Kick-off: small centre-cut bolt cutter

Fencers, site fitters and maintenance crews need a two-handed centre-cut bolt cutter that lives in the van and cuts rod, bolts and chain without a power tool. We plan on 30,000 a year.

What it must do:
- One adult cuts 8 mm mild steel rod by hand, and 6 mm rod at 40 HRC anywhere along the edges.
- Wide open, the edges stand at least 10 mm apart, measured 13 mm behind the tip.
- Shut, the edges meet. As they wear, the owner can bring them back together with ordinary spanners, to make up at least 0.5 mm at the tip.
- After a cut the handles open again by hand. They must never lock shut.
- Gloved fingers are safe when the rod snaps: at least 55 mm stays clear between the grips. Each grip is at least 100 mm long.
- Take 400 N on each grip as a user's steady push. Nothing may take a permanent bend at that load, whatever lies between the edges.

Limits:
- Shut, it fits a van tray 500 mm long and 150 mm wide.
- It weighs no more than 2 kg.
- It hangs by a grip from a 5 mm shop peg.
- It works outdoors in rain and grit, and gets a drop of oil now and then.

We are a hand-tool forge. Our heat treatment gives each piece one hardening heat, so a second, local heat isn't available.

---

**1. What the rod asks for**

An 8 mm mild steel rod has 50 mm² of section. At about 360 MPa it takes 18 kN to part. A 6 mm rod at 40 HRC has 28 mm², and at about 1,000 MPa it takes 28 kN.

The simplest tool is two levers on one pivot. In a 500 mm tray the hand sits about 406 mm behind a pivot that is 44 mm from the tip. With the rod 20 mm ahead of the pivot, 400 N gives 400 × 406 / 20 = 8 kN, which is less than half of what is needed. The leverage has to come in two stages.

**2. A toggle behind the jaws**

Each jaw rocks on a strap bolt 44 mm behind the tip, and its tail reaches 72 mm further back. Two levers, hinged together at a centre bolt, spread the tails. The soft rod, 20 mm ahead of the strap bolts, puts 18 × 20 / 72 = 5 kN on each tail and 23 kN on each strap bolt.

The tail bolts sit 25.5 mm from the centre bolt. Spreading the handles by 114° draws each tail in by 15.6 mm and rocks each jaw 12.4°. The edges then stand about 14 mm apart 13 mm behind the tip. The fronts of the levers meet there and end the travel.

**3. Stop before the toggle is straight**

A toggle that passes straight locks. This one stops with the centre bolt 4.7 mm behind the line of the tail bolts. An M6 square-head screw in one lever lands on the other as the edges meet, and leaves 64 mm between the grips. If it takes the whole push, it carries 400 × 300 / 58 = 2.1 kN, or 103 MPa on its thread.

**4. Keep the two jaws in step**

Five links on five pivots leave two freedoms, so one edge could slide along the other. Gear teeth on the jaws would cure that, but they need a form cut on both. I use a bought 6 × 8 mm roller instead, lying half in each jaw midway between the strap bolts. Each jaw needs only a round notch of 6.2 mm, and the straps shut the roller in.

**5. One hardness for edge and body**

A hard edge on a tough body would be the usual wish, but it takes two heats. A soft body fails anyway. Hard rod at the tip bends the jaw with 28 kN × 44 mm = 1,230 Nm. At the strap bore, 30 mm deep and 8.2 mm thick, that is about 1,000 MPa before the notch raises it. So the jaw is hardened right through to 55 HRC, with a yield of at least 1,600 MPa. The notch's root can still pass that, so the jaw must be deepened or the notch eased before release. At that hardness 42CrMo4 splinters too readily, so the jaw is 50WCrV8, a shock-resisting tool steel.

The edges include 60°. Behind them a round throat keeps unworn faces from touching before the worn edges do.

**6. Straps and pivots that stay free**

Two C45 straps, 4.76 mm thick and 27 mm wide, tie the jaws together. Hardened to 30 HRC, they yield at about 700 MPa. Hard rod at the tip puts 45 kN on each bolt, so each strap sees 22.5 kN on 81 mm², or 280 MPa.

All the pivots work in double shear. Their nuts can be tightened without pinching what moves:
- The strap bolts screw into the rear strap until the jaws are snug but free. Thin nuts then lock them against that strap.
- The tail bolts have a shoulder 0.4 mm longer than the fork is wide, and the washer tightens on that.

**7. Bring worn edges back together**

The stop screw can't do this. Near the end of travel, one more degree on each handle moves each tail only 0.08 mm and takes 8 to 11 mm from the room between the grips.

Instead, the middle of the centre bolt is 0.9 mm eccentric, and one lever turns on it. Turning the bolt lengthens the distance to the other lever's tail bolt from 25.5 to 26.8 mm. That closes the tip by 1.3 × 44 / 72 = 0.8 mm. New pivots' play may use about 0.2 of it. The nut, at 25 Nm, clamps the eccentric against one cheek with about 16 kN.

**8. Forged levers, tube handles**

Forging each handle in one with its lever would save a joint. A solid bar as thick as the tube has 85 mm² more section over 192 mm, less 80 mm² over the joint's 45 mm, or 0.1 kg more a side. That is over half of what the weight limit leaves. So each forged lever ends in a spigot 14.5 mm round and 45 mm long, and a steel tube is swaged onto it.

A push of 400 N, 235 mm from the tube's mouth, gives 94 Nm, or 315 MPa at the spigot's root. The tube narrows from 20 to 17.2 mm for the hand and bends 3.7°. A bend of 5.7° would lay the grips nearly parallel, but their ends would come too close as the edges wear.

**Making 30,000 a year**

- Jaws: drop forged, soft annealed, milled and drilled, hardened, then ground on faces, bores and edges, and blackened. They need 5° of draft and 1 mm of stock on each face.
- Levers, 42CrMo4: drop forged, bored, slotted with a 63 mm disc cutter, hardened and painted. The slot floors follow the disc. The tongue's running bore is ground after hardening.
- Straps: one outline, blanked from strip, hardened to 30 HRC and drilled. The front one is reamed and the rear one tapped M10 × 1.
- Bolts, 23MnB4: cold headed, thread rolled, hardened to class 10.9 and ground. The eccentric is turned.
- Tubes, S355: cut, tapered by swaging and bent, then swaged and staked onto their levers and painted.
- Grips, TPU: injection moulded over a core that draws out of the mouth.
- Bought: roller, stop screw, jam nut, spacer, five locknuts and two washers.

**Assembly**

1. Push each tube over its spigot, swage and stake it, and paint the handle.
2. Fit the stop screw, with its jam nut and spacer, to the fork lever.
3. Lay both jaws on the rear strap, grease the bores, and drop in the roller.
4. Add the front strap and screw in the strap bolts.
5. Slide the tongue lever onto its jaw tail and fit its tail bolt. Add the fork lever, with its tail bolt and the centre bolt.
6. Fit the washers and locknuts.
7. Set the stop, turn the centre bolt until the edges meet, and lock both.
8. Glue on the grips.

**Check against the brief**

- Rated cuts by one adult: to be tested for soft rod, **missed** for hard rod. With the soft rod half cut, the tail force needs 5,000 × 18 / 300 = 300 N. With friction I expect a short peak of 400 to 450 N. Hard rod half cut at the very tip needs 17,000 × 12 / 300 = 680 N even before friction. Only 20 mm ahead of the strap bolts it still needs 7,800 × 16 / 300 = 420 N, or about 600 N with friction. The tray would allow longer handles, but they would overload the jaws further. No cheap change cures this. Will the buyer take a thinner hard rod, or a larger, heavier tool?
- Opening of 10 mm: met, about 14 mm.
- Edges meet, and 0.5 mm can be made up: met, with about 0.6 mm after play, using 10 and 13 mm spanners. That is little for a tool that will be reground often. How well the eccentric holds under load is to be tested.
- Never locks: met. The toggle is 4.7 mm short of straight, and still about 4 mm with the centre bolt turned fully and the stop screw right in.
- 55 mm between the grips: met when new, with 64 mm at their fronts and 71 mm at their ends. Turned fully, the centre bolt lifts one lever 1.5 mm at the pivot. The stop is 60 mm behind the pivot and the grips' ends 325 mm, so these come 1.5 × (325 − 60) / 60 = 7 mm closer. With tubes bent 5.7° that would leave 55 mm and nothing for tolerances. The fronts, 221 mm behind the pivot, come 4 mm closer. The stop screw alone could go in by 2.6 mm, and with the 5.7° bend that would leave only about 48 mm even when new. A 2 mm spacer under its jam nut leaves it 0.6 mm, which takes 0.6 × 221 / 60 = 2.2 mm from the fronts and 3 mm from the ends. With both turned fully, more than 57 mm stays clear at the fronts and about 61 mm at the ends, before anyone pushes. At 400 N each tube springs in by nearly 1 mm at the fronts, which leaves about 1 mm for tolerances. That isn't shown to be enough: they must be added up, and the spigots forged with more spread if need be. Each grip is 124 mm long.
- No permanent bend at 400 N: **missed**. The tubes hold, at about 140 MPa against 355 MPa, and so do the spigots, at 315 MPa against roughly 750 MPa for hardened 42CrMo4. But something thin that won't cut lets the toggle put an estimated 18 kN on each tail. That is about 1,100 MPa across the jaw, and the roots of throat and notch pass yield. The strap bores and bolts also bed in, and begin to on hard rod near the tip. If the same tail force arises with the work only 20 mm ahead of the strap bolts, each of them carries 18 × (1 + 72 / 20) = 83 kN, far above the 45 kN of a rated cut. That is 510 MPa in each strap, too much for unhardened C45, which is why the straps are hardened. The edges must meet with the centre bolt 10 mm short of straight, for 400 × 300 / 10 = 12 kN at most, at the price of a little opening and a harder push, by about 9% for the soft rod and 20% for hard rod at the tip. The jaws, the straps and their bolts must then be sized anew.
- Tray: met, 449 mm long and no more than 137 mm wide.
- 2 kg: met by estimate at 1.64 kg, to be weighed.
- 5 mm peg: met, with a 6.5 mm hole.
- Rain and grit: to be tested. Blackened steel needs its oil.

Other weak spots: a jaw this hard cracks where a softer one would bend, so a label, which isn't in the model yet, must give the tool's rating and an eye-protection warning, and first samples must be tested to breakage. The label stops no splinters, so the jaws are of shock-resisting tool steel, which costs more than 42CrMo4 and can still crack. At 55 HRC the edge is softer than a separately hardened one could be. The tongue lever has a thin wall between slot and pocket, which has to be worked out for the full tail force, and thickened if it fails.

**Next**

The model that follows doesn't have the redrawn toggle yet, and all three points hold up its release:

1. Settle the hard rod with the buyer.
2. Redraw the toggle, keeping 55 mm between the grips, then size jaws, straps and bolts.
3. Break samples of the jaws.

design.py (build123d, millimetres) builds the pieces and their assembly, and ends with product, the parts list, where each made piece names the folder of its shop programs. Its other words: bodies: what moves as one, the first standing still; joins: how the copies of a body hold; joints: a tree, each at 0 in the pose drawn; holds_by: the pair that keeps a setting, or hand, or load; stops: copies that meet at the end of a range; loops: pins that close a linkage; order: each copy with the way it comes from, and how far; show: about six seconds of the product at work; stands: false if it is held, hung or bolted down; set: formed after fitting; along: threaded on before the wire is fixed; yearly: how many are made in a year; spec: the ratings, loads, sizes and flows of such a product; tolerances: datums, sizes and fits that matter, by piece.

FILE: design.py
"""Centre-cut bolt cutter, 450 mm. The tip lies at x = 0, and the jaws, levers, tubes and grips are built about the tool's middle plane."""
from functools import cache
from math import cos, pi, radians, sin, sqrt, tan

from build123d import *


# Pivots of the +y side; the other side is the same, turned over
PIVOT, TAIL, CENTRE = (44, 20), (116, 25), (121, 0)
BORE, STRAP_BORE, PLAY, BORE_CHAMFER = 9, 10, 0.04, 0.25
SHUT, OPEN = -1.2, 114  # turn of one handle against the other, from stop to stop
JAW_SWING, TAIL_SWING = [-0.05, 12.8], [-0.7, 69]  # what follows from it at the strap bolts and the tail bolts

# Edge setting: the tongue turns at CENTRE on an eccentric of the centre bolt. Turning the bolt spreads the tails, and so closes the edges
ECCENTRIC, SETTING = 0.9, 40  # its throw, and its turn from the middle when new, which leaves most of it for wear
FRONT_BORE, TONGUE_BORE, REAR_BORE = 12, 10, 8  # each step of the bolt passes the bore before it
FORK_CENTRE = (CENTRE[0] - ECCENTRIC * cos(radians(SETTING)), CENTRE[1] - ECCENTRIC * sin(radians(SETTING)))  # the bolt's own axis, in the fork lever

# Forgings. An outline is a list of corners (x, y, radius)
DRAFT, POCKET_DRAFT, EDGE_ROUND, BLEND = 5, 7, 1.5, 8
FACE_STOCK = 1  # for machining

# Jaw
JAW_T = 8.2  # more than the roller's length, so that the straps don't pinch it
EYE_R = 8.5
JAW_OUTLINE = [(-0.5, -1.5, 2), (47, -1.5, 3), (52.5, 5.9, 16), (TAIL[0], 17, 0), (TAIL[0], 28, 0), (12, 35.5, 46)]  # its heel lies under the strap
EDGE_Y, EDGE_END, EDGE_ANGLE, EDGE_LAND = 0.03, 31, 30, 0.3  # the edges meet as the stop lands
BEVEL_STOCK, RUNOUT_Z = 0.2, 5  # the bevel runs out under the strap
LIP_Y, NOTCH_D = 1, 6.2  # the roller's seat, with room for the jaws to rock
THROAT_AT, THROAT_D = (35.5, -0.5), 8  # a relief behind the edge: it lets worn edges close, and takes load off the roller's seat
JAW_FACE = [(-5, EDGE_Y), (THROAT_AT[0], EDGE_Y), (THROAT_AT[0], LIP_Y), (55, LIP_Y)]
PANEL_AT, PANEL_L, PANEL_W, PANEL_DEPTH, PANEL_DRAFT = (82, 21.5), 22.5, 8.5, 1, 25
ROLLER_D, ROLLER_L = 6, 8  # DIN 5402 roller that makes both jaws rock alike

# Straps. The rear one is tapped: the bolts set the jaws' side play, and their nuts are tightened against it
STRAP_END = [(13.5, 29.5, 2.5), (0, 33, 35), (-13.5, 29.5, 2.5)]
STRAP_OUTLINE = STRAP_END + [(-x, -y, radius) for x, y, radius in STRAP_END]
STRAP_T, STRAP_GAP = 4.76, 0.05  # 3/16 inch strip
STRAP_ROUND = 0.4  # of its tumbled edges
STRAP_Z = JAW_T / 2 + STRAP_GAP + STRAP_T

# Handle tube: x runs along it, from its mouth
MOUTH, SPREAD = (188.5, 26), 8.7
HANDLE = Pos(MOUTH) * Rot(Z=SPREAD)
STOCK_D, STOCK_WALL = 20.637, 2.6  # 13/16 inch tube
STOCK_SECTION = STOCK_D**2 - (STOCK_D - 2 * STOCK_WALL) ** 2  # swaging keeps it, so the wall thickens as the tube narrows
TUBE_D, TAPER_FROM, TAPER_TO, TAPER_BLEND = 17.2, 42, 110, 200
BEND_AT, BEND_ANGLE, BEND_R = 135.5, 3.7, 65
TUBE_END = 102  # beyond the bend
DENT_AT, DENT_L, DENT_W = 17.5, 6.5, 4.5
DENT_STEPS = [(1.6, 30), (0.9, 76)]  # depth and draft of the stake's flat, and of the dish round it

# Levers
LEVER_T, WEB_T = 19, 7
BOSS_R, STEP_ROUND, STEP_FILLET = 9.5, 1.7, 2
TANG_D, TANG_L, TANG_NOSE, TANG_ROOT = 14.5, 45, 6, 1.5  # as forged, it enters the stock tube with 0.9 to spare
MOUTH_D = sqrt(TANG_D**2 + STOCK_SECTION)  # the tube closed on the tang, a little slimmer than its stock
SHOULDER = [(*tuple((HANDLE * Pos(-1.3, y)).position)[:2], 2.5) for y in (-9.7, 9.3)]
LEVER_BACK = [*SHOULDER, (160, 31, 150), (135, 30.4, 60), (TAIL[0], 33, 0)]
TONGUE_OUTLINE = [(112.2, TAIL[1], 0), (112.2, 0, 0), (125, 3.3, 0), (166, 9.4, 12), (173.5, 6.9, 6), (184.5, 6.4, 3), (186, 12.5, 4), *LEVER_BACK]
FORK_OUTLINE = [(113.4, TAIL[1], 0), (113.4, 0, 0), (125, 3.6, 0), (169, 10.2, 4), (173, 6.8, 3), (184, 7.7, 2.5), *LEVER_BACK]
TONGUE_POCKET = [(105, -15, 0), (175.5, -15, 0), (171, 25.5, 3), (134, 23.5, 6), (121, 11.6, 8), (105, 11, 0)]
FORK_POCKET = [(142.5, 0, 0), (174, 0, 0), (171.3, 24, 3), (140.8, 22.3, 3)]
PAD_D = 16  # the tongue bears on a machined pad
SEAT_D, CENTRE_SEAT_D, SEAT_Z = 14, 16, LEVER_T / 2 - FACE_STOCK

# Slots: a side cutter plunges into the tongue lever at SLOT_AT, and runs along SLOT_RUN in the fork lever
SLOT_W, SLOT_CUTTER, EYE_ROOM, TONGUE_ROOM, SLOT_WAY = JAW_T + 0.3, 63, 9.2, 10.5, 120
SLOT_AT = Vector(TAIL) + Vector(SLOT_CUTTER / 2 - EYE_ROOM, 0).rotate(Axis.Z, SLOT_WAY)
AHEAD = (Vector(TAIL) - Vector(CENTRE)).normalized().rotate(Axis.Z, 90)
SLOT_RUN = [Vector(p) + AHEAD * (SLOT_CUTTER / 2 - TONGUE_ROOM) for p in (CENTRE, TAIL)]

# Stop: DIN 479 square-head screw M6 and ISO 4032 jam nut; z points out of the fork lever's pad
STOP_AT, STOP_LEAN, STOP_PAD = (179, 8.4), 5, 16
STOP = Pos(STOP_AT) * Rot(Z=STOP_LEAN) * Rot(X=90)
STOP_HEAD, STOP_OUT = 6, 7.8
STOP_SPACER = 2  # under the jam nut: it keeps the grips more than 55 apart, however the screw and the centre bolt are set
STOP_TURNS = [-0.6, 0.7]  # in until the head meets the nut, out while one diameter of thread holds
STOP_L, STOP_THREAD, STOP_DEPTH, DOG_D, DOG_L = 16, 13, 16, 4, 1.5

# Bolts. A seat is (its bore, where it ends under the head, how far it lies off the axis)
STRAP_AF, TAIL_AF, CENTRE_AF, COLLAR_D = 13, 11, 10, 14
M6, M8, M10 = (6, 1), (8, 1.25), (10, 1)  # diameter and pitch
HEAD_H, COLLAR_H, HEAD_FILLET, SEAT_CHAMFER = 4, 1.2, 0.2, 0.3
STRAP_BOLT_L, TAIL_BOLT_L, CENTRE_BOLT_L, WASHER_T = 25, 28, 28, 1.6
CENTRE_NUT_H = 6.8  # the hexagon of a full-height locknut
TAIL_FLOAT = 0.4  # the washer is tightened on the bolt's shoulder, clear of the fork
COLLAR_Z = SEAT_Z + 0.2  # the collar stands clear, as the nut clamps the rear cheek alone against the eccentric
STRAP_SEATS = [(STRAP_BORE, 2 * STRAP_Z - STRAP_T - M10[1], 0)]
TAIL_SEATS = [(BORE, 2 * SEAT_Z + TAIL_FLOAT, 0)]
CENTRE_SEATS = [(FRONT_BORE, COLLAR_Z - SLOT_W / 2 - 0.2, 0), (TONGUE_BORE, COLLAR_Z + SLOT_W / 2, ECCENTRIC), (REAR_BORE, COLLAR_Z + SEAT_Z - 1.5, 0)]
MIDDLE = TAIL_BOLT_L - SEAT_Z  # height of the middle plane, with the tail bolts' tips on the floor

# Grip: x runs along the tube, from its bend. Its back is (x, y, half the thickness there), its belly (x, y)
GRIP = Pos(BEND_AT, 0) * Rot(Z=-BEND_ANGLE)
GRIP_MOUTH = [(2.5, 10.5, 10), (8.5, -10)]
GRIP_BACK = [(12, 15.5, 14), (15.5, 13.4, 12.6), (20, 12, 11.6), (28, 11.3, 11), (40, 11.5, 11), (70, 12.6, 11.2), (98, 13.4, 11.3),
             (109, 11.5, 10.8), (116.5, 7, 9), (122, 0.5, 6.4), (125, -6.5, 4.4), (126.3, -13, 2.9), (125.8, -17.2, 1.2)]
GRIP_BELLY = [(19, -14), (22, -12.5), (26, -11.4), (32, -11), (42, -11.2), (70, -12.6), (96, -13.7), (105, -13.9), (111, -14.3),
              (116, -15.6), (120, -17.3), (123.5, -18.5)]
HANG_AT, HANG_D = (116, -6), 6.5
GRIP_BORE, GRIP_DEPTH, GRIP_DOME = 16.2, TUBE_END + 8, 7  # stretched over the tube
GRIP_LEAD = [(9, 17.4), (16, 16.8)]  # (x, bore): the mouth takes the tube freely, and the bore tapers from there
CORE_NOSE_R, CORE_NOSE_L = 2.5, 5  # cores out the tail

ABOVE, BELOW = (Align.CENTER, Align.CENTER, Align.MIN), (Align.CENTER, Align.CENTER, Align.MAX)


def outline(corners, bosses=()):
    """A face through rounded corners, with round bosses (centre, radius) blended into it."""
    with BuildSketch() as sketch:
        Polygon(*[c[:2] for c in corners], align=None)
        for x, y, radius in corners:
            if radius:
                fillet(sketch.vertices().sort_by_distance((x, y))[0], radius)
        for centre, radius in bosses:
            with Locations(centre):
                Circle(radius)
            rim = [v for v in sketch.vertices() if abs(v.distance_to(centre) - radius) < 1e-4]
            fillet([v for v in rim if abs(v.Y - centre[1]) > 1e-4], BLEND)
    return sketch.sketch


def mouths(piece, *bores):
    """The edges in which the pivot bores end."""
    return piece.edges().filter_by(GeomType.CIRCLE).filter_by(lambda edge: edge.is_closed and round(2 * edge.radius, 3) in bores)


@cache
def jaw_forging():
    top = JAW_T / 2 + FACE_STOCK
    with BuildPart() as forging:
        extrude(outline(JAW_OUTLINE, [(TAIL, EYE_R)]), top, taper=DRAFT)
        fillet(forging.edges().group_by(Axis.Z)[-1], EDGE_ROUND)
        with BuildSketch(Plane.XY.offset(JAW_T / 2 - PANEL_DEPTH)):
            with Locations(PANEL_AT):
                SlotOverall(PANEL_L, PANEL_W)
        extrude(amount=PANEL_DEPTH + FACE_STOCK + 1, taper=-PANEL_DRAFT, mode=Mode.SUBTRACT)
        mirror(about=Plane.XY)
    return forging.part


def make_jaw():
    slope = tan(radians(EDGE_ANGLE))
    with BuildPart() as bevel:
        with BuildSketch(Plane.YZ.offset(EDGE_END)):
            Polygon((EDGE_Y - 1, EDGE_LAND / 2 - slope), (EDGE_Y + 8, EDGE_LAND / 2 + 8 * slope), (EDGE_Y - 1, JAW_T), align=None)
        extrude(amount=-EDGE_END - 5)
        radius = RUNOUT_Z - EDGE_LAND / 2 - BEVEL_STOCK
        with Locations(Location((EDGE_END, EDGE_Y, RUNOUT_Z), (-90, 0, 0))):
            Cone(radius, 0, radius / slope, align=ABOVE)
    with BuildPart() as jaw:
        add(jaw_forging())
        split(bisect_by=Plane.XY.offset(JAW_T / 2), keep=Keep.BOTTOM)
        split(bisect_by=Plane.XY.offset(-JAW_T / 2), keep=Keep.TOP)
        with BuildSketch():
            Polygon((JAW_FACE[0][0], -5), (JAW_FACE[-1][0], -5), *JAW_FACE[::-1], align=None)
            with Locations((PIVOT[0], 0)):
                Circle(NOTCH_D / 2)
            with Locations(THROAT_AT):
                Circle(THROAT_D / 2)
            with Locations(PIVOT):
                Circle(STRAP_BORE / 2)
            with Locations(TAIL):
                Circle(BORE / 2)
        extrude(amount=JAW_T, both=True, mode=Mode.SUBTRACT)
        add([bevel.part, bevel.part.mirror(Plane.XY)], mode=Mode.SUBTRACT)
    return jaw.part


def make_strap():
    with BuildPart() as strap:
        with BuildSketch():
            add(outline(STRAP_OUTLINE))
            with GridLocations(0, 2 * PIVOT[1], 1, 2):
                Circle(STRAP_BORE / 2, mode=Mode.SUBTRACT)
        extrude(amount=STRAP_T)
        fillet([e for face in strap.faces().filter_by(Plane.XY) for e in face.outer_wire().edges()], STRAP_ROUND)
        chamfer(mouths(strap, STRAP_BORE), BORE_CHAMFER)
    return strap.part


def make_rear_strap():
    """The same blank, tapped M10 x 1."""
    return make_strap()


def dent(crown):
    """The stake, sunk into a face at that height."""
    with BuildPart() as punch:
        for depth, slope in DENT_STEPS:
            with BuildSketch(Plane.XY.offset(crown - depth)):
                with Locations((DENT_AT, 0)):
                    RectangleRounded(DENT_L, DENT_W, 1.2)
            extrude(amount=depth + 0.2, taper=-slope)
    return punch.part


def lever_forging(corners, pocket, centre, pad=False):
    """A lever as forged: a rib along its back, a pocket in each face, and a round tang with a dimple for the stake."""
    with BuildPart() as recess:
        extrude(Pos(Z=WEB_T / 2) * outline(pocket), LEVER_T / 2, taper=-POCKET_DRAFT)
        fillet(recess.edges().group_by(Axis.Z)[0], STEP_FILLET)
    with BuildPart() as tang:
        with BuildSketch():
            with BuildLine():
                root = JernArc((0, TANG_D / 2), (-1, 0), TANG_ROOT, -80)
                Polyline(root @ 1, (-4, (root @ 1).Y), (-4, 0), (TANG_L, 0), (TANG_L, TANG_D / 2), root @ 0)
            make_face()
        revolve(axis=Axis.X)
        fillet(tang.edges().group_by(Axis.X)[-1], TANG_NOSE)
        add([dent(TANG_D / 2), dent(TANG_D / 2).mirror(Plane.XY)], mode=Mode.SUBTRACT)
    with BuildPart() as forging:
        extrude(outline(corners, [(TAIL, EYE_R), (centre, BOSS_R)]), LEVER_T / 2)
        draft(forging.faces().sort_by(Axis.Z)[1:-1], Plane.XY, DRAFT)
        add(recess, mode=Mode.SUBTRACT)
        fillet([e for e in forging.edges().group_by(Axis.Z)[-1] if recess.part.distance_to(e @ 0.5) < 1e-4], STEP_ROUND)
        walls = [f for f in forging.faces() if abs(f.normal_at().Z - sin(radians(DRAFT))) < 1e-3]
        fillet([e for f in walls for e in f.edges() if min((e @ 0).Z, (e @ 1).Z) > 1], EDGE_ROUND)
        if pad:
            with Locations((*centre, WEB_T / 2)):
                Cone(PAD_D / 2, PAD_D / 2 - 0.5, (JAW_T - WEB_T) / 2 + FACE_STOCK, align=ABOVE)
        mirror(about=Plane.XY)
        add(HANDLE * tang.part)
    return forging.part


def spot_faces(place, diameter, z):
    """One on each side."""
    with BuildPart() as cut:
        with Locations((*place, z)):
            Cylinder(diameter / 2, 2, align=ABOVE)
        mirror(about=Plane.XY)
    return cut.part


def make_tongue_lever():
    with BuildPart() as lever:
        add(lever_forging(TONGUE_OUTLINE, TONGUE_POCKET, CENTRE, pad=True))
        add([spot_faces(TAIL, SEAT_D, SEAT_Z), spot_faces(CENTRE, PAD_D + 1, JAW_T / 2)], mode=Mode.SUBTRACT)
        with Locations(SLOT_AT):
            Cylinder(SLOT_CUTTER / 2, SLOT_W, mode=Mode.SUBTRACT)
        with Locations(TAIL):
            Hole(BORE / 2)
        with Locations(CENTRE):
            Hole(TONGUE_BORE / 2)
        chamfer(mouths(lever, BORE).sort_by(lambda edge: abs(edge.center().Z))[-2:] + mouths(lever, TONGUE_BORE), BORE_CHAMFER)
    return lever.part


def make_fork_lever():
    """It is fitted turned over: its front cheek lies toward -z."""
    with BuildPart() as lever:
        add(lever_forging(FORK_OUTLINE, FORK_POCKET, FORK_CENTRE))
        add([spot_faces(TAIL, SEAT_D, SEAT_Z), spot_faces(FORK_CENTRE, CENTRE_SEAT_D, SEAT_Z)], mode=Mode.SUBTRACT)
        with BuildSketch():
            SlotCenterPoint((SLOT_RUN[0] + SLOT_RUN[1]) / 2, SLOT_RUN[1], SLOT_CUTTER)
        extrude(amount=SLOT_W / 2, both=True, mode=Mode.SUBTRACT)
        with Locations(TAIL):
            Hole(BORE / 2)
        with Locations(FORK_CENTRE):
            Hole(REAR_BORE / 2)
            Cylinder(FRONT_BORE / 2, LEVER_T, align=BELOW, mode=Mode.SUBTRACT)
        chamfer(mouths(lever, BORE, FRONT_BORE, REAR_BORE).sort_by(lambda edge: abs(edge.center().Z))[-4:], BORE_CHAMFER)
        with Locations(STOP):
            Box(STOP_PAD, LEVER_T, 3, align=ABOVE, mode=Mode.SUBTRACT)
            Cylinder(M6[0] / 2, STOP_THREAD, align=BELOW, mode=Mode.SUBTRACT)
            Cylinder((M6[0] - M6[1]) / 2, STOP_DEPTH, align=BELOW, mode=Mode.SUBTRACT)
    return lever.part


def swaged_bore(outside):
    return sqrt(outside**2 - STOCK_SECTION)


def bent_tube(start, outside):
    """The tube from start, through the bend, to its end."""
    with BuildPart() as tube:
        with BuildLine() as path:
            FilletPolyline((start, 0), (BEND_AT, 0), (GRIP * Pos(TUBE_END, 0)).position, radius=BEND_R)
        with BuildSketch(Plane.YZ.offset(start)):
            Circle(outside / 2)
            Circle(swaged_bore(outside) / 2, mode=Mode.SUBTRACT)
        sweep(path=path.wire())
    return tube.part


def make_tube():
    """As fitted: tapered by swaging, with its mouth closed all round on the tang and staked on one face."""
    end = TAPER_TO + 10
    sides = [(MOUTH_D / 2, TUBE_D / 2), (TANG_D / 2, swaged_bore(TUBE_D) / 2)]
    outside, inside = [[(0, wide, 0), (TAPER_FROM, wide, TAPER_BLEND), (TAPER_TO, slim, TAPER_BLEND), (end, slim, 0)] for wide, slim in sides]
    with BuildPart() as bulge:
        Cylinder(TANG_D / 2 + 0.5, 2 * TANG_L, rotation=(0, 90, 0))
        add(dent(TANG_D / 2), mode=Mode.INTERSECT)
    with BuildPart() as tube:
        revolve(outline(inside + outside[::-1]), axis=Axis.X)
        add([bent_tube(end, TUBE_D), bulge.part])
        add(dent(MOUTH_D / 2), mode=Mode.SUBTRACT)
    return tube.part


def grip_section(back, belly):
    """An oval from the grip's back to its belly."""
    x, y, high = back
    across = Vector(x, y) - Vector(belly)
    with BuildSketch(Plane(Vector(belly) + across / 2, x_dir=across, z_dir=across.rotate(Axis.Z, -90))) as section:
        with BuildLine():
            mirror(Spline([(across.length / 2 * cos(k * pi / 16), high * sin(k * pi / 16)) for k in range(17)]), about=Plane.XZ)
        make_face()
    return section.sketch


@cache
def grip_body():
    back, belly = Spline(GRIP_BACK), Spline(GRIP_BELLY)
    sections = [grip_section(back @ (k / 30), belly @ (k / 30)) for k in range(31)]
    with BuildPart() as body:
        loft([grip_section(*GRIP_MOUTH), sections[0]])
        loft(sections)
        with BuildSketch():
            with Locations(HANG_AT):
                Circle(HANG_D / 2)
        extrude(amount=12, both=True, taper=-3, mode=Mode.SUBTRACT)
    return body.part


def grip_core(start=0):
    with BuildPart() as core:
        with BuildSketch():
            lead = [(x, bore / 2, 0) for x, bore in [(start, GRIP_LEAD[0][1]), *GRIP_LEAD]]
            add(outline([(start, 0, 0), (GRIP_DEPTH, 0, 0), (GRIP_DEPTH, GRIP_BORE / 2, GRIP_DOME), *lead[::-1]]))
        revolve(axis=Axis.X)
        with Locations((GRIP_DEPTH, CORE_NOSE_R)):
            Cylinder(CORE_NOSE_R, 2 * CORE_NOSE_L, rotation=(0, 90, 0))
            with Locations((CORE_NOSE_L, 0)):
                Sphere(CORE_NOSE_R)
    return core.part


def make_grip():
    with BuildPart() as grip:
        add(grip_body())
        add(grip_core(), mode=Mode.SUBTRACT)
    return grip.part


def hexagon(flats, height, both=False):
    """A hexagon on z = 0, with its corners chamfered on top, or at both ends."""
    corner = flats / sqrt(3) + 0.01
    drop = (corner - flats / 2 + 0.2) * tan(radians(30))
    with BuildPart() as head:
        with BuildSketch(Plane.XZ):
            Polygon((0, 0), (flats / 2 - 0.2 if both else corner, 0), (corner, drop), (corner, height - drop), (flats / 2 - 0.2, height), (0, height), align=None)
        revolve(axis=Axis.Z)
        with BuildSketch():
            RegularPolygon(flats / 2, 6, major_radius=False)
        extrude(amount=height, mode=Mode.INTERSECT)
    return head.part


def pivot_bolt(flats, seats, thread, length, collar=0):
    """The head bears on z = 0; the shank is plain over its seats, and threaded beyond."""
    with BuildPart() as bolt:
        start = 0
        for bore, end, offset in seats:
            with Locations((offset, 0, -start)):
                Cylinder((bore - PLAY) / 2, end - start, align=BELOW)
            start = end
        chamfer(bolt.edges().sort_by(Axis.Z)[0], SEAT_CHAMFER)
        with Locations((0, 0, -start)):
            Cylinder(thread[0] / 2, length - start, align=BELOW)
        chamfer(bolt.edges().sort_by(Axis.Z)[0], thread[0] / 10)
        with Locations((0, 0, collar)):
            add(hexagon(flats, HEAD_H))
            if collar:
                Cylinder(COLLAR_D / 2, collar, align=BELOW)
        fillet(bolt.edges().filter_by_position(Axis.Z, -0.01, 0.01).filter_by(GeomType.CIRCLE).sort_by(SortBy.RADIUS)[0], HEAD_FILLET)
    return bolt.part


def make_strap_bolt():
    return pivot_bolt(STRAP_AF, STRAP_SEATS, M10, STRAP_BOLT_L)


def make_tail_bolt():
    return pivot_bolt(TAIL_AF, TAIL_SEATS, M6, TAIL_BOLT_L)


def make_centre_bolt():
    return pivot_bolt(CENTRE_AF, CENTRE_SEATS, M8, CENTRE_BOLT_L, COLLAR_H)


def make_nut(thread, flats, height, ring=0):
    with BuildPart() as nut:
        add(hexagon(flats, height, both=True))
        if ring:
            with Locations((0, 0, height)):
                Cone(0.47 * flats, 0.4 * flats, ring, align=ABOVE)
        Hole(thread / 2)
    return nut.part


def make_washer(bore, outside, thickness=WASHER_T):
    with BuildPart() as washer:
        Cylinder(outside / 2, thickness, align=ABOVE)
        Hole(bore / 2)
    return washer.part

def make_roller():
    with BuildPart() as roller:
        Cylinder(ROLLER_D / 2, ROLLER_L)
        chamfer(roller.edges().filter_by(GeomType.CIRCLE), 0.4)
    return roller.part


def make_stop_screw():
    with BuildPart() as screw:
        with BuildSketch():
            RectangleRounded(STOP_HEAD, STOP_HEAD, 0.6)
        extrude(amount=STOP_HEAD)
        Cylinder(M6[0] / 2, STOP_L - DOG_L, align=BELOW)
        chamfer(screw.edges().sort_by(Axis.Z)[0], 0.6)
        Cylinder(DOG_D / 2, STOP_L, align=BELOW)
    return screw.part

if __name__ == "__main__":
    upper = Pos(Z=MIDDLE)
    lower = upper * Rot(X=180)
    strap_pins = [upper * Pos(PIVOT[0], y) for y in (PIVOT[1], -PIVOT[1])]
    tail_pins = [upper * Pos(TAIL[0], y) for y in (TAIL[1], -TAIL[1])]
    centre_pin = upper * Pos(FORK_CENTRE[0], -FORK_CENTRE[1]) * Rot(Z=-SETTING)
    under = Rot(X=180)
    jaw, tube, grip = make_jaw(), make_tube(), make_grip()
    strap_bolt, tail_bolt = make_strap_bolt(), make_tail_bolt()
    assembly = Compound(children=[
        *[side * jaw for side in (upper, lower)],  # Jaw
        upper * Pos(PIVOT[0], 0, STRAP_Z - STRAP_T) * make_strap(),  # Strap-1
        lower * Pos(PIVOT[0], 0, STRAP_Z - STRAP_T) * make_rear_strap(),  # Rear strap-1
        upper * Pos(PIVOT[0], 0) * make_roller(),  # Timing roller-1
        *[pin * Pos(Z=STRAP_Z) * strap_bolt for pin in strap_pins],  # Strap bolt
        *[pin * under * Pos(Z=STRAP_Z) * make_nut(10, 16, 5) for pin in strap_pins],  # Strap locknut
        upper * make_tongue_lever(),  # Tongue lever-1
        lower * make_fork_lever(),  # Fork lever-1
        *[pin * Pos(Z=SEAT_Z) * tail_bolt for pin in tail_pins],  # Tail bolt
        *[pin * under * Pos(Z=SEAT_Z + TAIL_FLOAT) * make_washer(6.4, 12) for pin in tail_pins],  # Lever washer
        *[pin * under * Pos(Z=SEAT_Z + TAIL_FLOAT + WASHER_T) * make_nut(6, 10, 5.2, 1.8) for pin in tail_pins],  # Lever locknut
        centre_pin * Pos(Z=COLLAR_Z) * make_centre_bolt(),  # Centre bolt-1
        centre_pin * under * Pos(Z=SEAT_Z) * make_nut(8, 13, CENTRE_NUT_H, 2.4),  # Centre locknut-1
        lower * STOP * Pos(Z=STOP_OUT) * Rot(Z=15) * make_stop_screw(),  # Stop screw-1
        lower * STOP * make_washer(6.4, 12, STOP_SPACER),  # Stop spacer-1
        lower * STOP * Pos(Z=STOP_SPACER) * make_nut(6, 10, 5.2),  # Jam nut-1
        *[side * HANDLE * tube for side in (upper, lower)],  # Handle tube
        *[side * HANDLE * GRIP * grip for side in (upper, lower)],  # Grip
    ])


def at(x, y):
    return [x, y, MIDDLE]


def thread(d, pitch, start, end):
    return {"male": True, "d": d, "pitch": pitch, "from": [0, 0, -start], "to": [0, 0, -end]}


def way(angle):
    return [cos(radians(angle)), sin(radians(angle)), 0]


UP, DOWN = [0, 0, 1], [0, 0, -1]
product = {
    "name": "Bolt cutter, 450 mm, centre cut",
    "yearly": 30000,
    "pieces": {
        "Jaw": {"folder": "jaw", "material": "tool steel 50WCrV8", "finish": "blackened steel"},
        "Strap": {"folder": "strap", "material": "steel C45", "finish": "blackened steel"},
        "Rear strap": {"folder": "rear_strap", "material": "steel C45", "finish": "blackened steel",
                       "threads": [{"male": False, "d": M10[0], "pitch": M10[1], "from": [0, y, 0], "to": [0, y, STRAP_T]} for y in (PIVOT[1], -PIVOT[1])]},
        "Timing roller": {"bought": "cylindrical roller 6 x 8, DIN 5402, hardened and ground", "material": "bearing steel 100Cr6", "finish": "steel"},
        "Strap bolt": {"folder": "strap_bolt", "material": "bolt steel 23MnB4", "finish": "blackened steel", "threads": [thread(*M10, STRAP_SEATS[-1][1], STRAP_BOLT_L)]},
        "Tail bolt": {"folder": "tail_bolt", "material": "bolt steel 23MnB4", "finish": "blackened steel", "threads": [thread(*M6, TAIL_SEATS[-1][1], TAIL_BOLT_L)]},
        "Centre bolt": {"folder": "centre_bolt", "material": "bolt steel 23MnB4", "finish": "blackened steel", "threads": [thread(*M8, CENTRE_SEATS[-1][1], CENTRE_BOLT_L)]},
        "Strap locknut": {"bought": "ISO4035 M10x1", "finish": "blackened steel"},
        "Centre locknut": {"bought": "hex nut ISO 7040 M8, class 10, self-locking with a nylon ring", "material": "bolt steel 23MnB4", "finish": "blackened steel",  # tightened to 25 Nm, to hold the eccentric
                           "threads": [{"male": False, "d": M8[0], "pitch": M8[1], "from": [0, 0, 0], "to": [0, 0, CENTRE_NUT_H]}]},
        "Lever washer": {"bought": "ISO7089 M6", "finish": "blackened steel"},
        "Lever locknut": {"bought": "ISO7040 M6", "finish": "blackened steel"},
        "Tongue lever": {"folder": "tongue_lever", "material": "alloy steel 42CrMo4", "finish": "#1c2628 paint"},
        "Fork lever": {"folder": "fork_lever", "material": "alloy steel 42CrMo4", "finish": "#1c2628 paint"},
        "Stop screw": {"bought": "square head set screw DIN 479 M6x16, 8.8", "material": "bolt steel 23MnB4", "finish": "blackened steel",
                       "threads": [thread(*M6, 0, STOP_L - DOG_L)]},
        "Stop spacer": {"bought": "spacer ring 6.4 x 12 x 2, steel", "material": "structural steel S355", "finish": "blackened steel"},
        "Jam nut": {"bought": "ISO4032 M6", "finish": "blackened steel"},
        "Handle tube": {"folder": "handle_tube", "material": "structural steel S355", "finish": "#1c2628 paint", "set": True},
        "Grip": {"folder": "grip", "material": "TPU", "finish": "#e01018 plastic"},
    },
    "bodies": {
        "head": [],
        "upper jaw": ["Jaw-1", "Timing roller-1"],  # the roller floats between both notches and is fast to neither jaw
        "lower jaw": ["Jaw-2"],
        "upper handle": ["Tongue lever-1", "Handle tube-1", "Grip-1", "Tail bolt-1", "Lever washer-1", "Lever locknut-1"],
        "lower handle": ["Fork lever-1", "Handle tube-2", "Grip-2", "Tail bolt-2", "Lever washer-2", "Lever locknut-2",
                         "Centre bolt-1", "Centre locknut-1", "Stop spacer-1", "Jam nut-1"],  # the centre bolt turns only while its nut is slack, to set the edges
        "stop screw": ["Stop screw-1"],
    },
    "joins": [
        ["Handle tube-1", "Tongue lever-1", "crimp"],  # each tube is also staked into a dimple of its tang
        ["Handle tube-2", "Fork lever-1", "crimp"],
        ["Grip-1", "Handle tube-1", "glue"],  # each grip also clings by its stretch
        ["Grip-2", "Handle tube-2", "glue"],
    ],
    "joints": [
        {"name": "upper jaw", "type": "hinge", "on": "head", "moves": "upper jaw", "at": at(*PIVOT), "axis": DOWN, "range": JAW_SWING},
        {"name": "lower jaw", "type": "hinge", "on": "head", "moves": "lower jaw", "at": at(PIVOT[0], -PIVOT[1]), "axis": UP, "range": JAW_SWING},
        {"name": "lower tail", "type": "hinge", "on": "lower jaw", "moves": "lower handle", "at": at(TAIL[0], -TAIL[1]), "axis": DOWN, "range": TAIL_SWING},
        {"name": "handles", "type": "hinge", "on": "lower handle", "moves": "upper handle", "at": at(*CENTRE), "axis": UP, "range": [SHUT, OPEN], "holds_by": "hand"},
        {"name": "stop setting", "type": "screw", "on": "lower handle", "moves": "stop screw", "at": at(STOP_AT[0], -STOP_AT[1]), "axis": way(90 - STOP_LEAN),
         "pitch": M6[1], "range": [360 * turns for turns in STOP_TURNS], "holds_by": ["Jam nut-1", "Stop screw-1"]},  # the nut is slackened first
    ],
    "loops": [
        {"between": ["upper jaw", "upper handle"], "at": at(*TAIL), "axis": UP},
        {"between": ["lower jaw", "upper jaw"], "type": "slot", "at": at(PIVOT[0], 0), "axis": UP, "along": [0, 1, 0]},  # the roller in its notches
    ],
    "stops": [
        {"joint": "handles", "at": SHUT, "between": ["Stop screw-1", "Tongue lever-1"]},
        {"joint": "handles", "at": OPEN, "between": ["Fork lever-1", "Tongue lever-1"]},
    ],
    "order": [
        {"group": "upper handle", "steps": [
            {"put": ["Tongue lever-1"]},
            {"put": ["Handle tube-1"], "from": way(SPREAD), "travel": 50}]},
        {"group": "lower handle", "steps": [
            {"put": ["Fork lever-1"]},
            {"put": ["Handle tube-2"], "from": way(-SPREAD), "travel": 50},
            {"group": "stop", "steps": [
                {"put": ["Stop screw-1"]},
                {"put": ["Jam nut-1"], "from": way(270 - STOP_LEAN), "travel": 20},
                {"put": ["Stop spacer-1"], "from": way(270 - STOP_LEAN), "travel": 20}]},
            {"put": ["@stop"], "from": way(90 - STOP_LEAN), "travel": 15}]},
        {"put": ["Rear strap-1"]},
        {"put": ["Jaw-1"], "from": UP, "travel": 30},
        {"put": ["Jaw-2"], "from": UP, "travel": 30},
        {"put": ["Timing roller-1"], "from": UP, "travel": 30},
        {"put": ["Strap-1"], "from": UP, "travel": 25},
        {"put": ["Strap bolt-1", "Strap bolt-2"], "from": UP, "travel": 35},
        {"put": ["@upper handle"], "from": [1, 0, 0], "travel": 30},
        {"put": ["Tail bolt-1"], "from": UP, "travel": 35},
        {"put": ["@lower handle"], "from": [1, -1, 0], "travel": 40},
        {"put": ["Tail bolt-2", "Centre bolt-1"], "from": UP, "travel": 35},
        {"put": ["Lever washer-1", "Lever washer-2"], "from": DOWN, "travel": 20},
        {"put": ["Strap locknut-1", "Strap locknut-2", "Lever locknut-1", "Lever locknut-2", "Centre locknut-1"], "from": DOWN, "travel": 20},
        {"put": ["Grip-1"], "from": way(SPREAD - BEND_ANGLE), "travel": 110},
        {"put": ["Grip-2"], "from": way(BEND_ANGLE - SPREAD), "travel": 110},
    ],
    "show": [
        {"move": {"handles": OPEN}, "seconds": 1.6},
        {"move": {"handles": SHUT}, "seconds": 1.8},
        {"move": {"handles": 70}, "seconds": 1.2},
        {"move": {"handles": 0}, "seconds": 1.4},
    ],
    "stands": False,
    "tolerances": {  # each is measured from a flat seat and its two bores
        "Jaw": {"datums": [[PIVOT[0] + STRAP_BORE, PIVOT[1], JAW_T / 2], [*PIVOT, 0], [*TAIL, 0]]},
        "Strap": {"datums": [[0, 0, STRAP_T], [0, PIVOT[1], STRAP_T / 2], [0, -PIVOT[1], STRAP_T / 2]]},
        "Tongue lever": {"datums": [[TAIL[0], TAIL[1] - 5.5, SEAT_Z], [*TAIL, SEAT_Z - 2], [*CENTRE, 0]]},
        "Fork lever": {"datums": [[CENTRE[0], -6, SEAT_Z], [*FORK_CENTRE, SEAT_Z - 2], [*TAIL, SEAT_Z - 2]]},
    },
    "spec": {
        "size": [450, 137, None],
        "work": [{"drive": "handles", "by": "arm", "out": "upper jaw", "travel": 12, "newtons": 18000 * 20}],  # 8 mm soft rod, 20 from the strap bolts
        "loads": [{"joint": "handles", "newtons": 400}],
    },
}
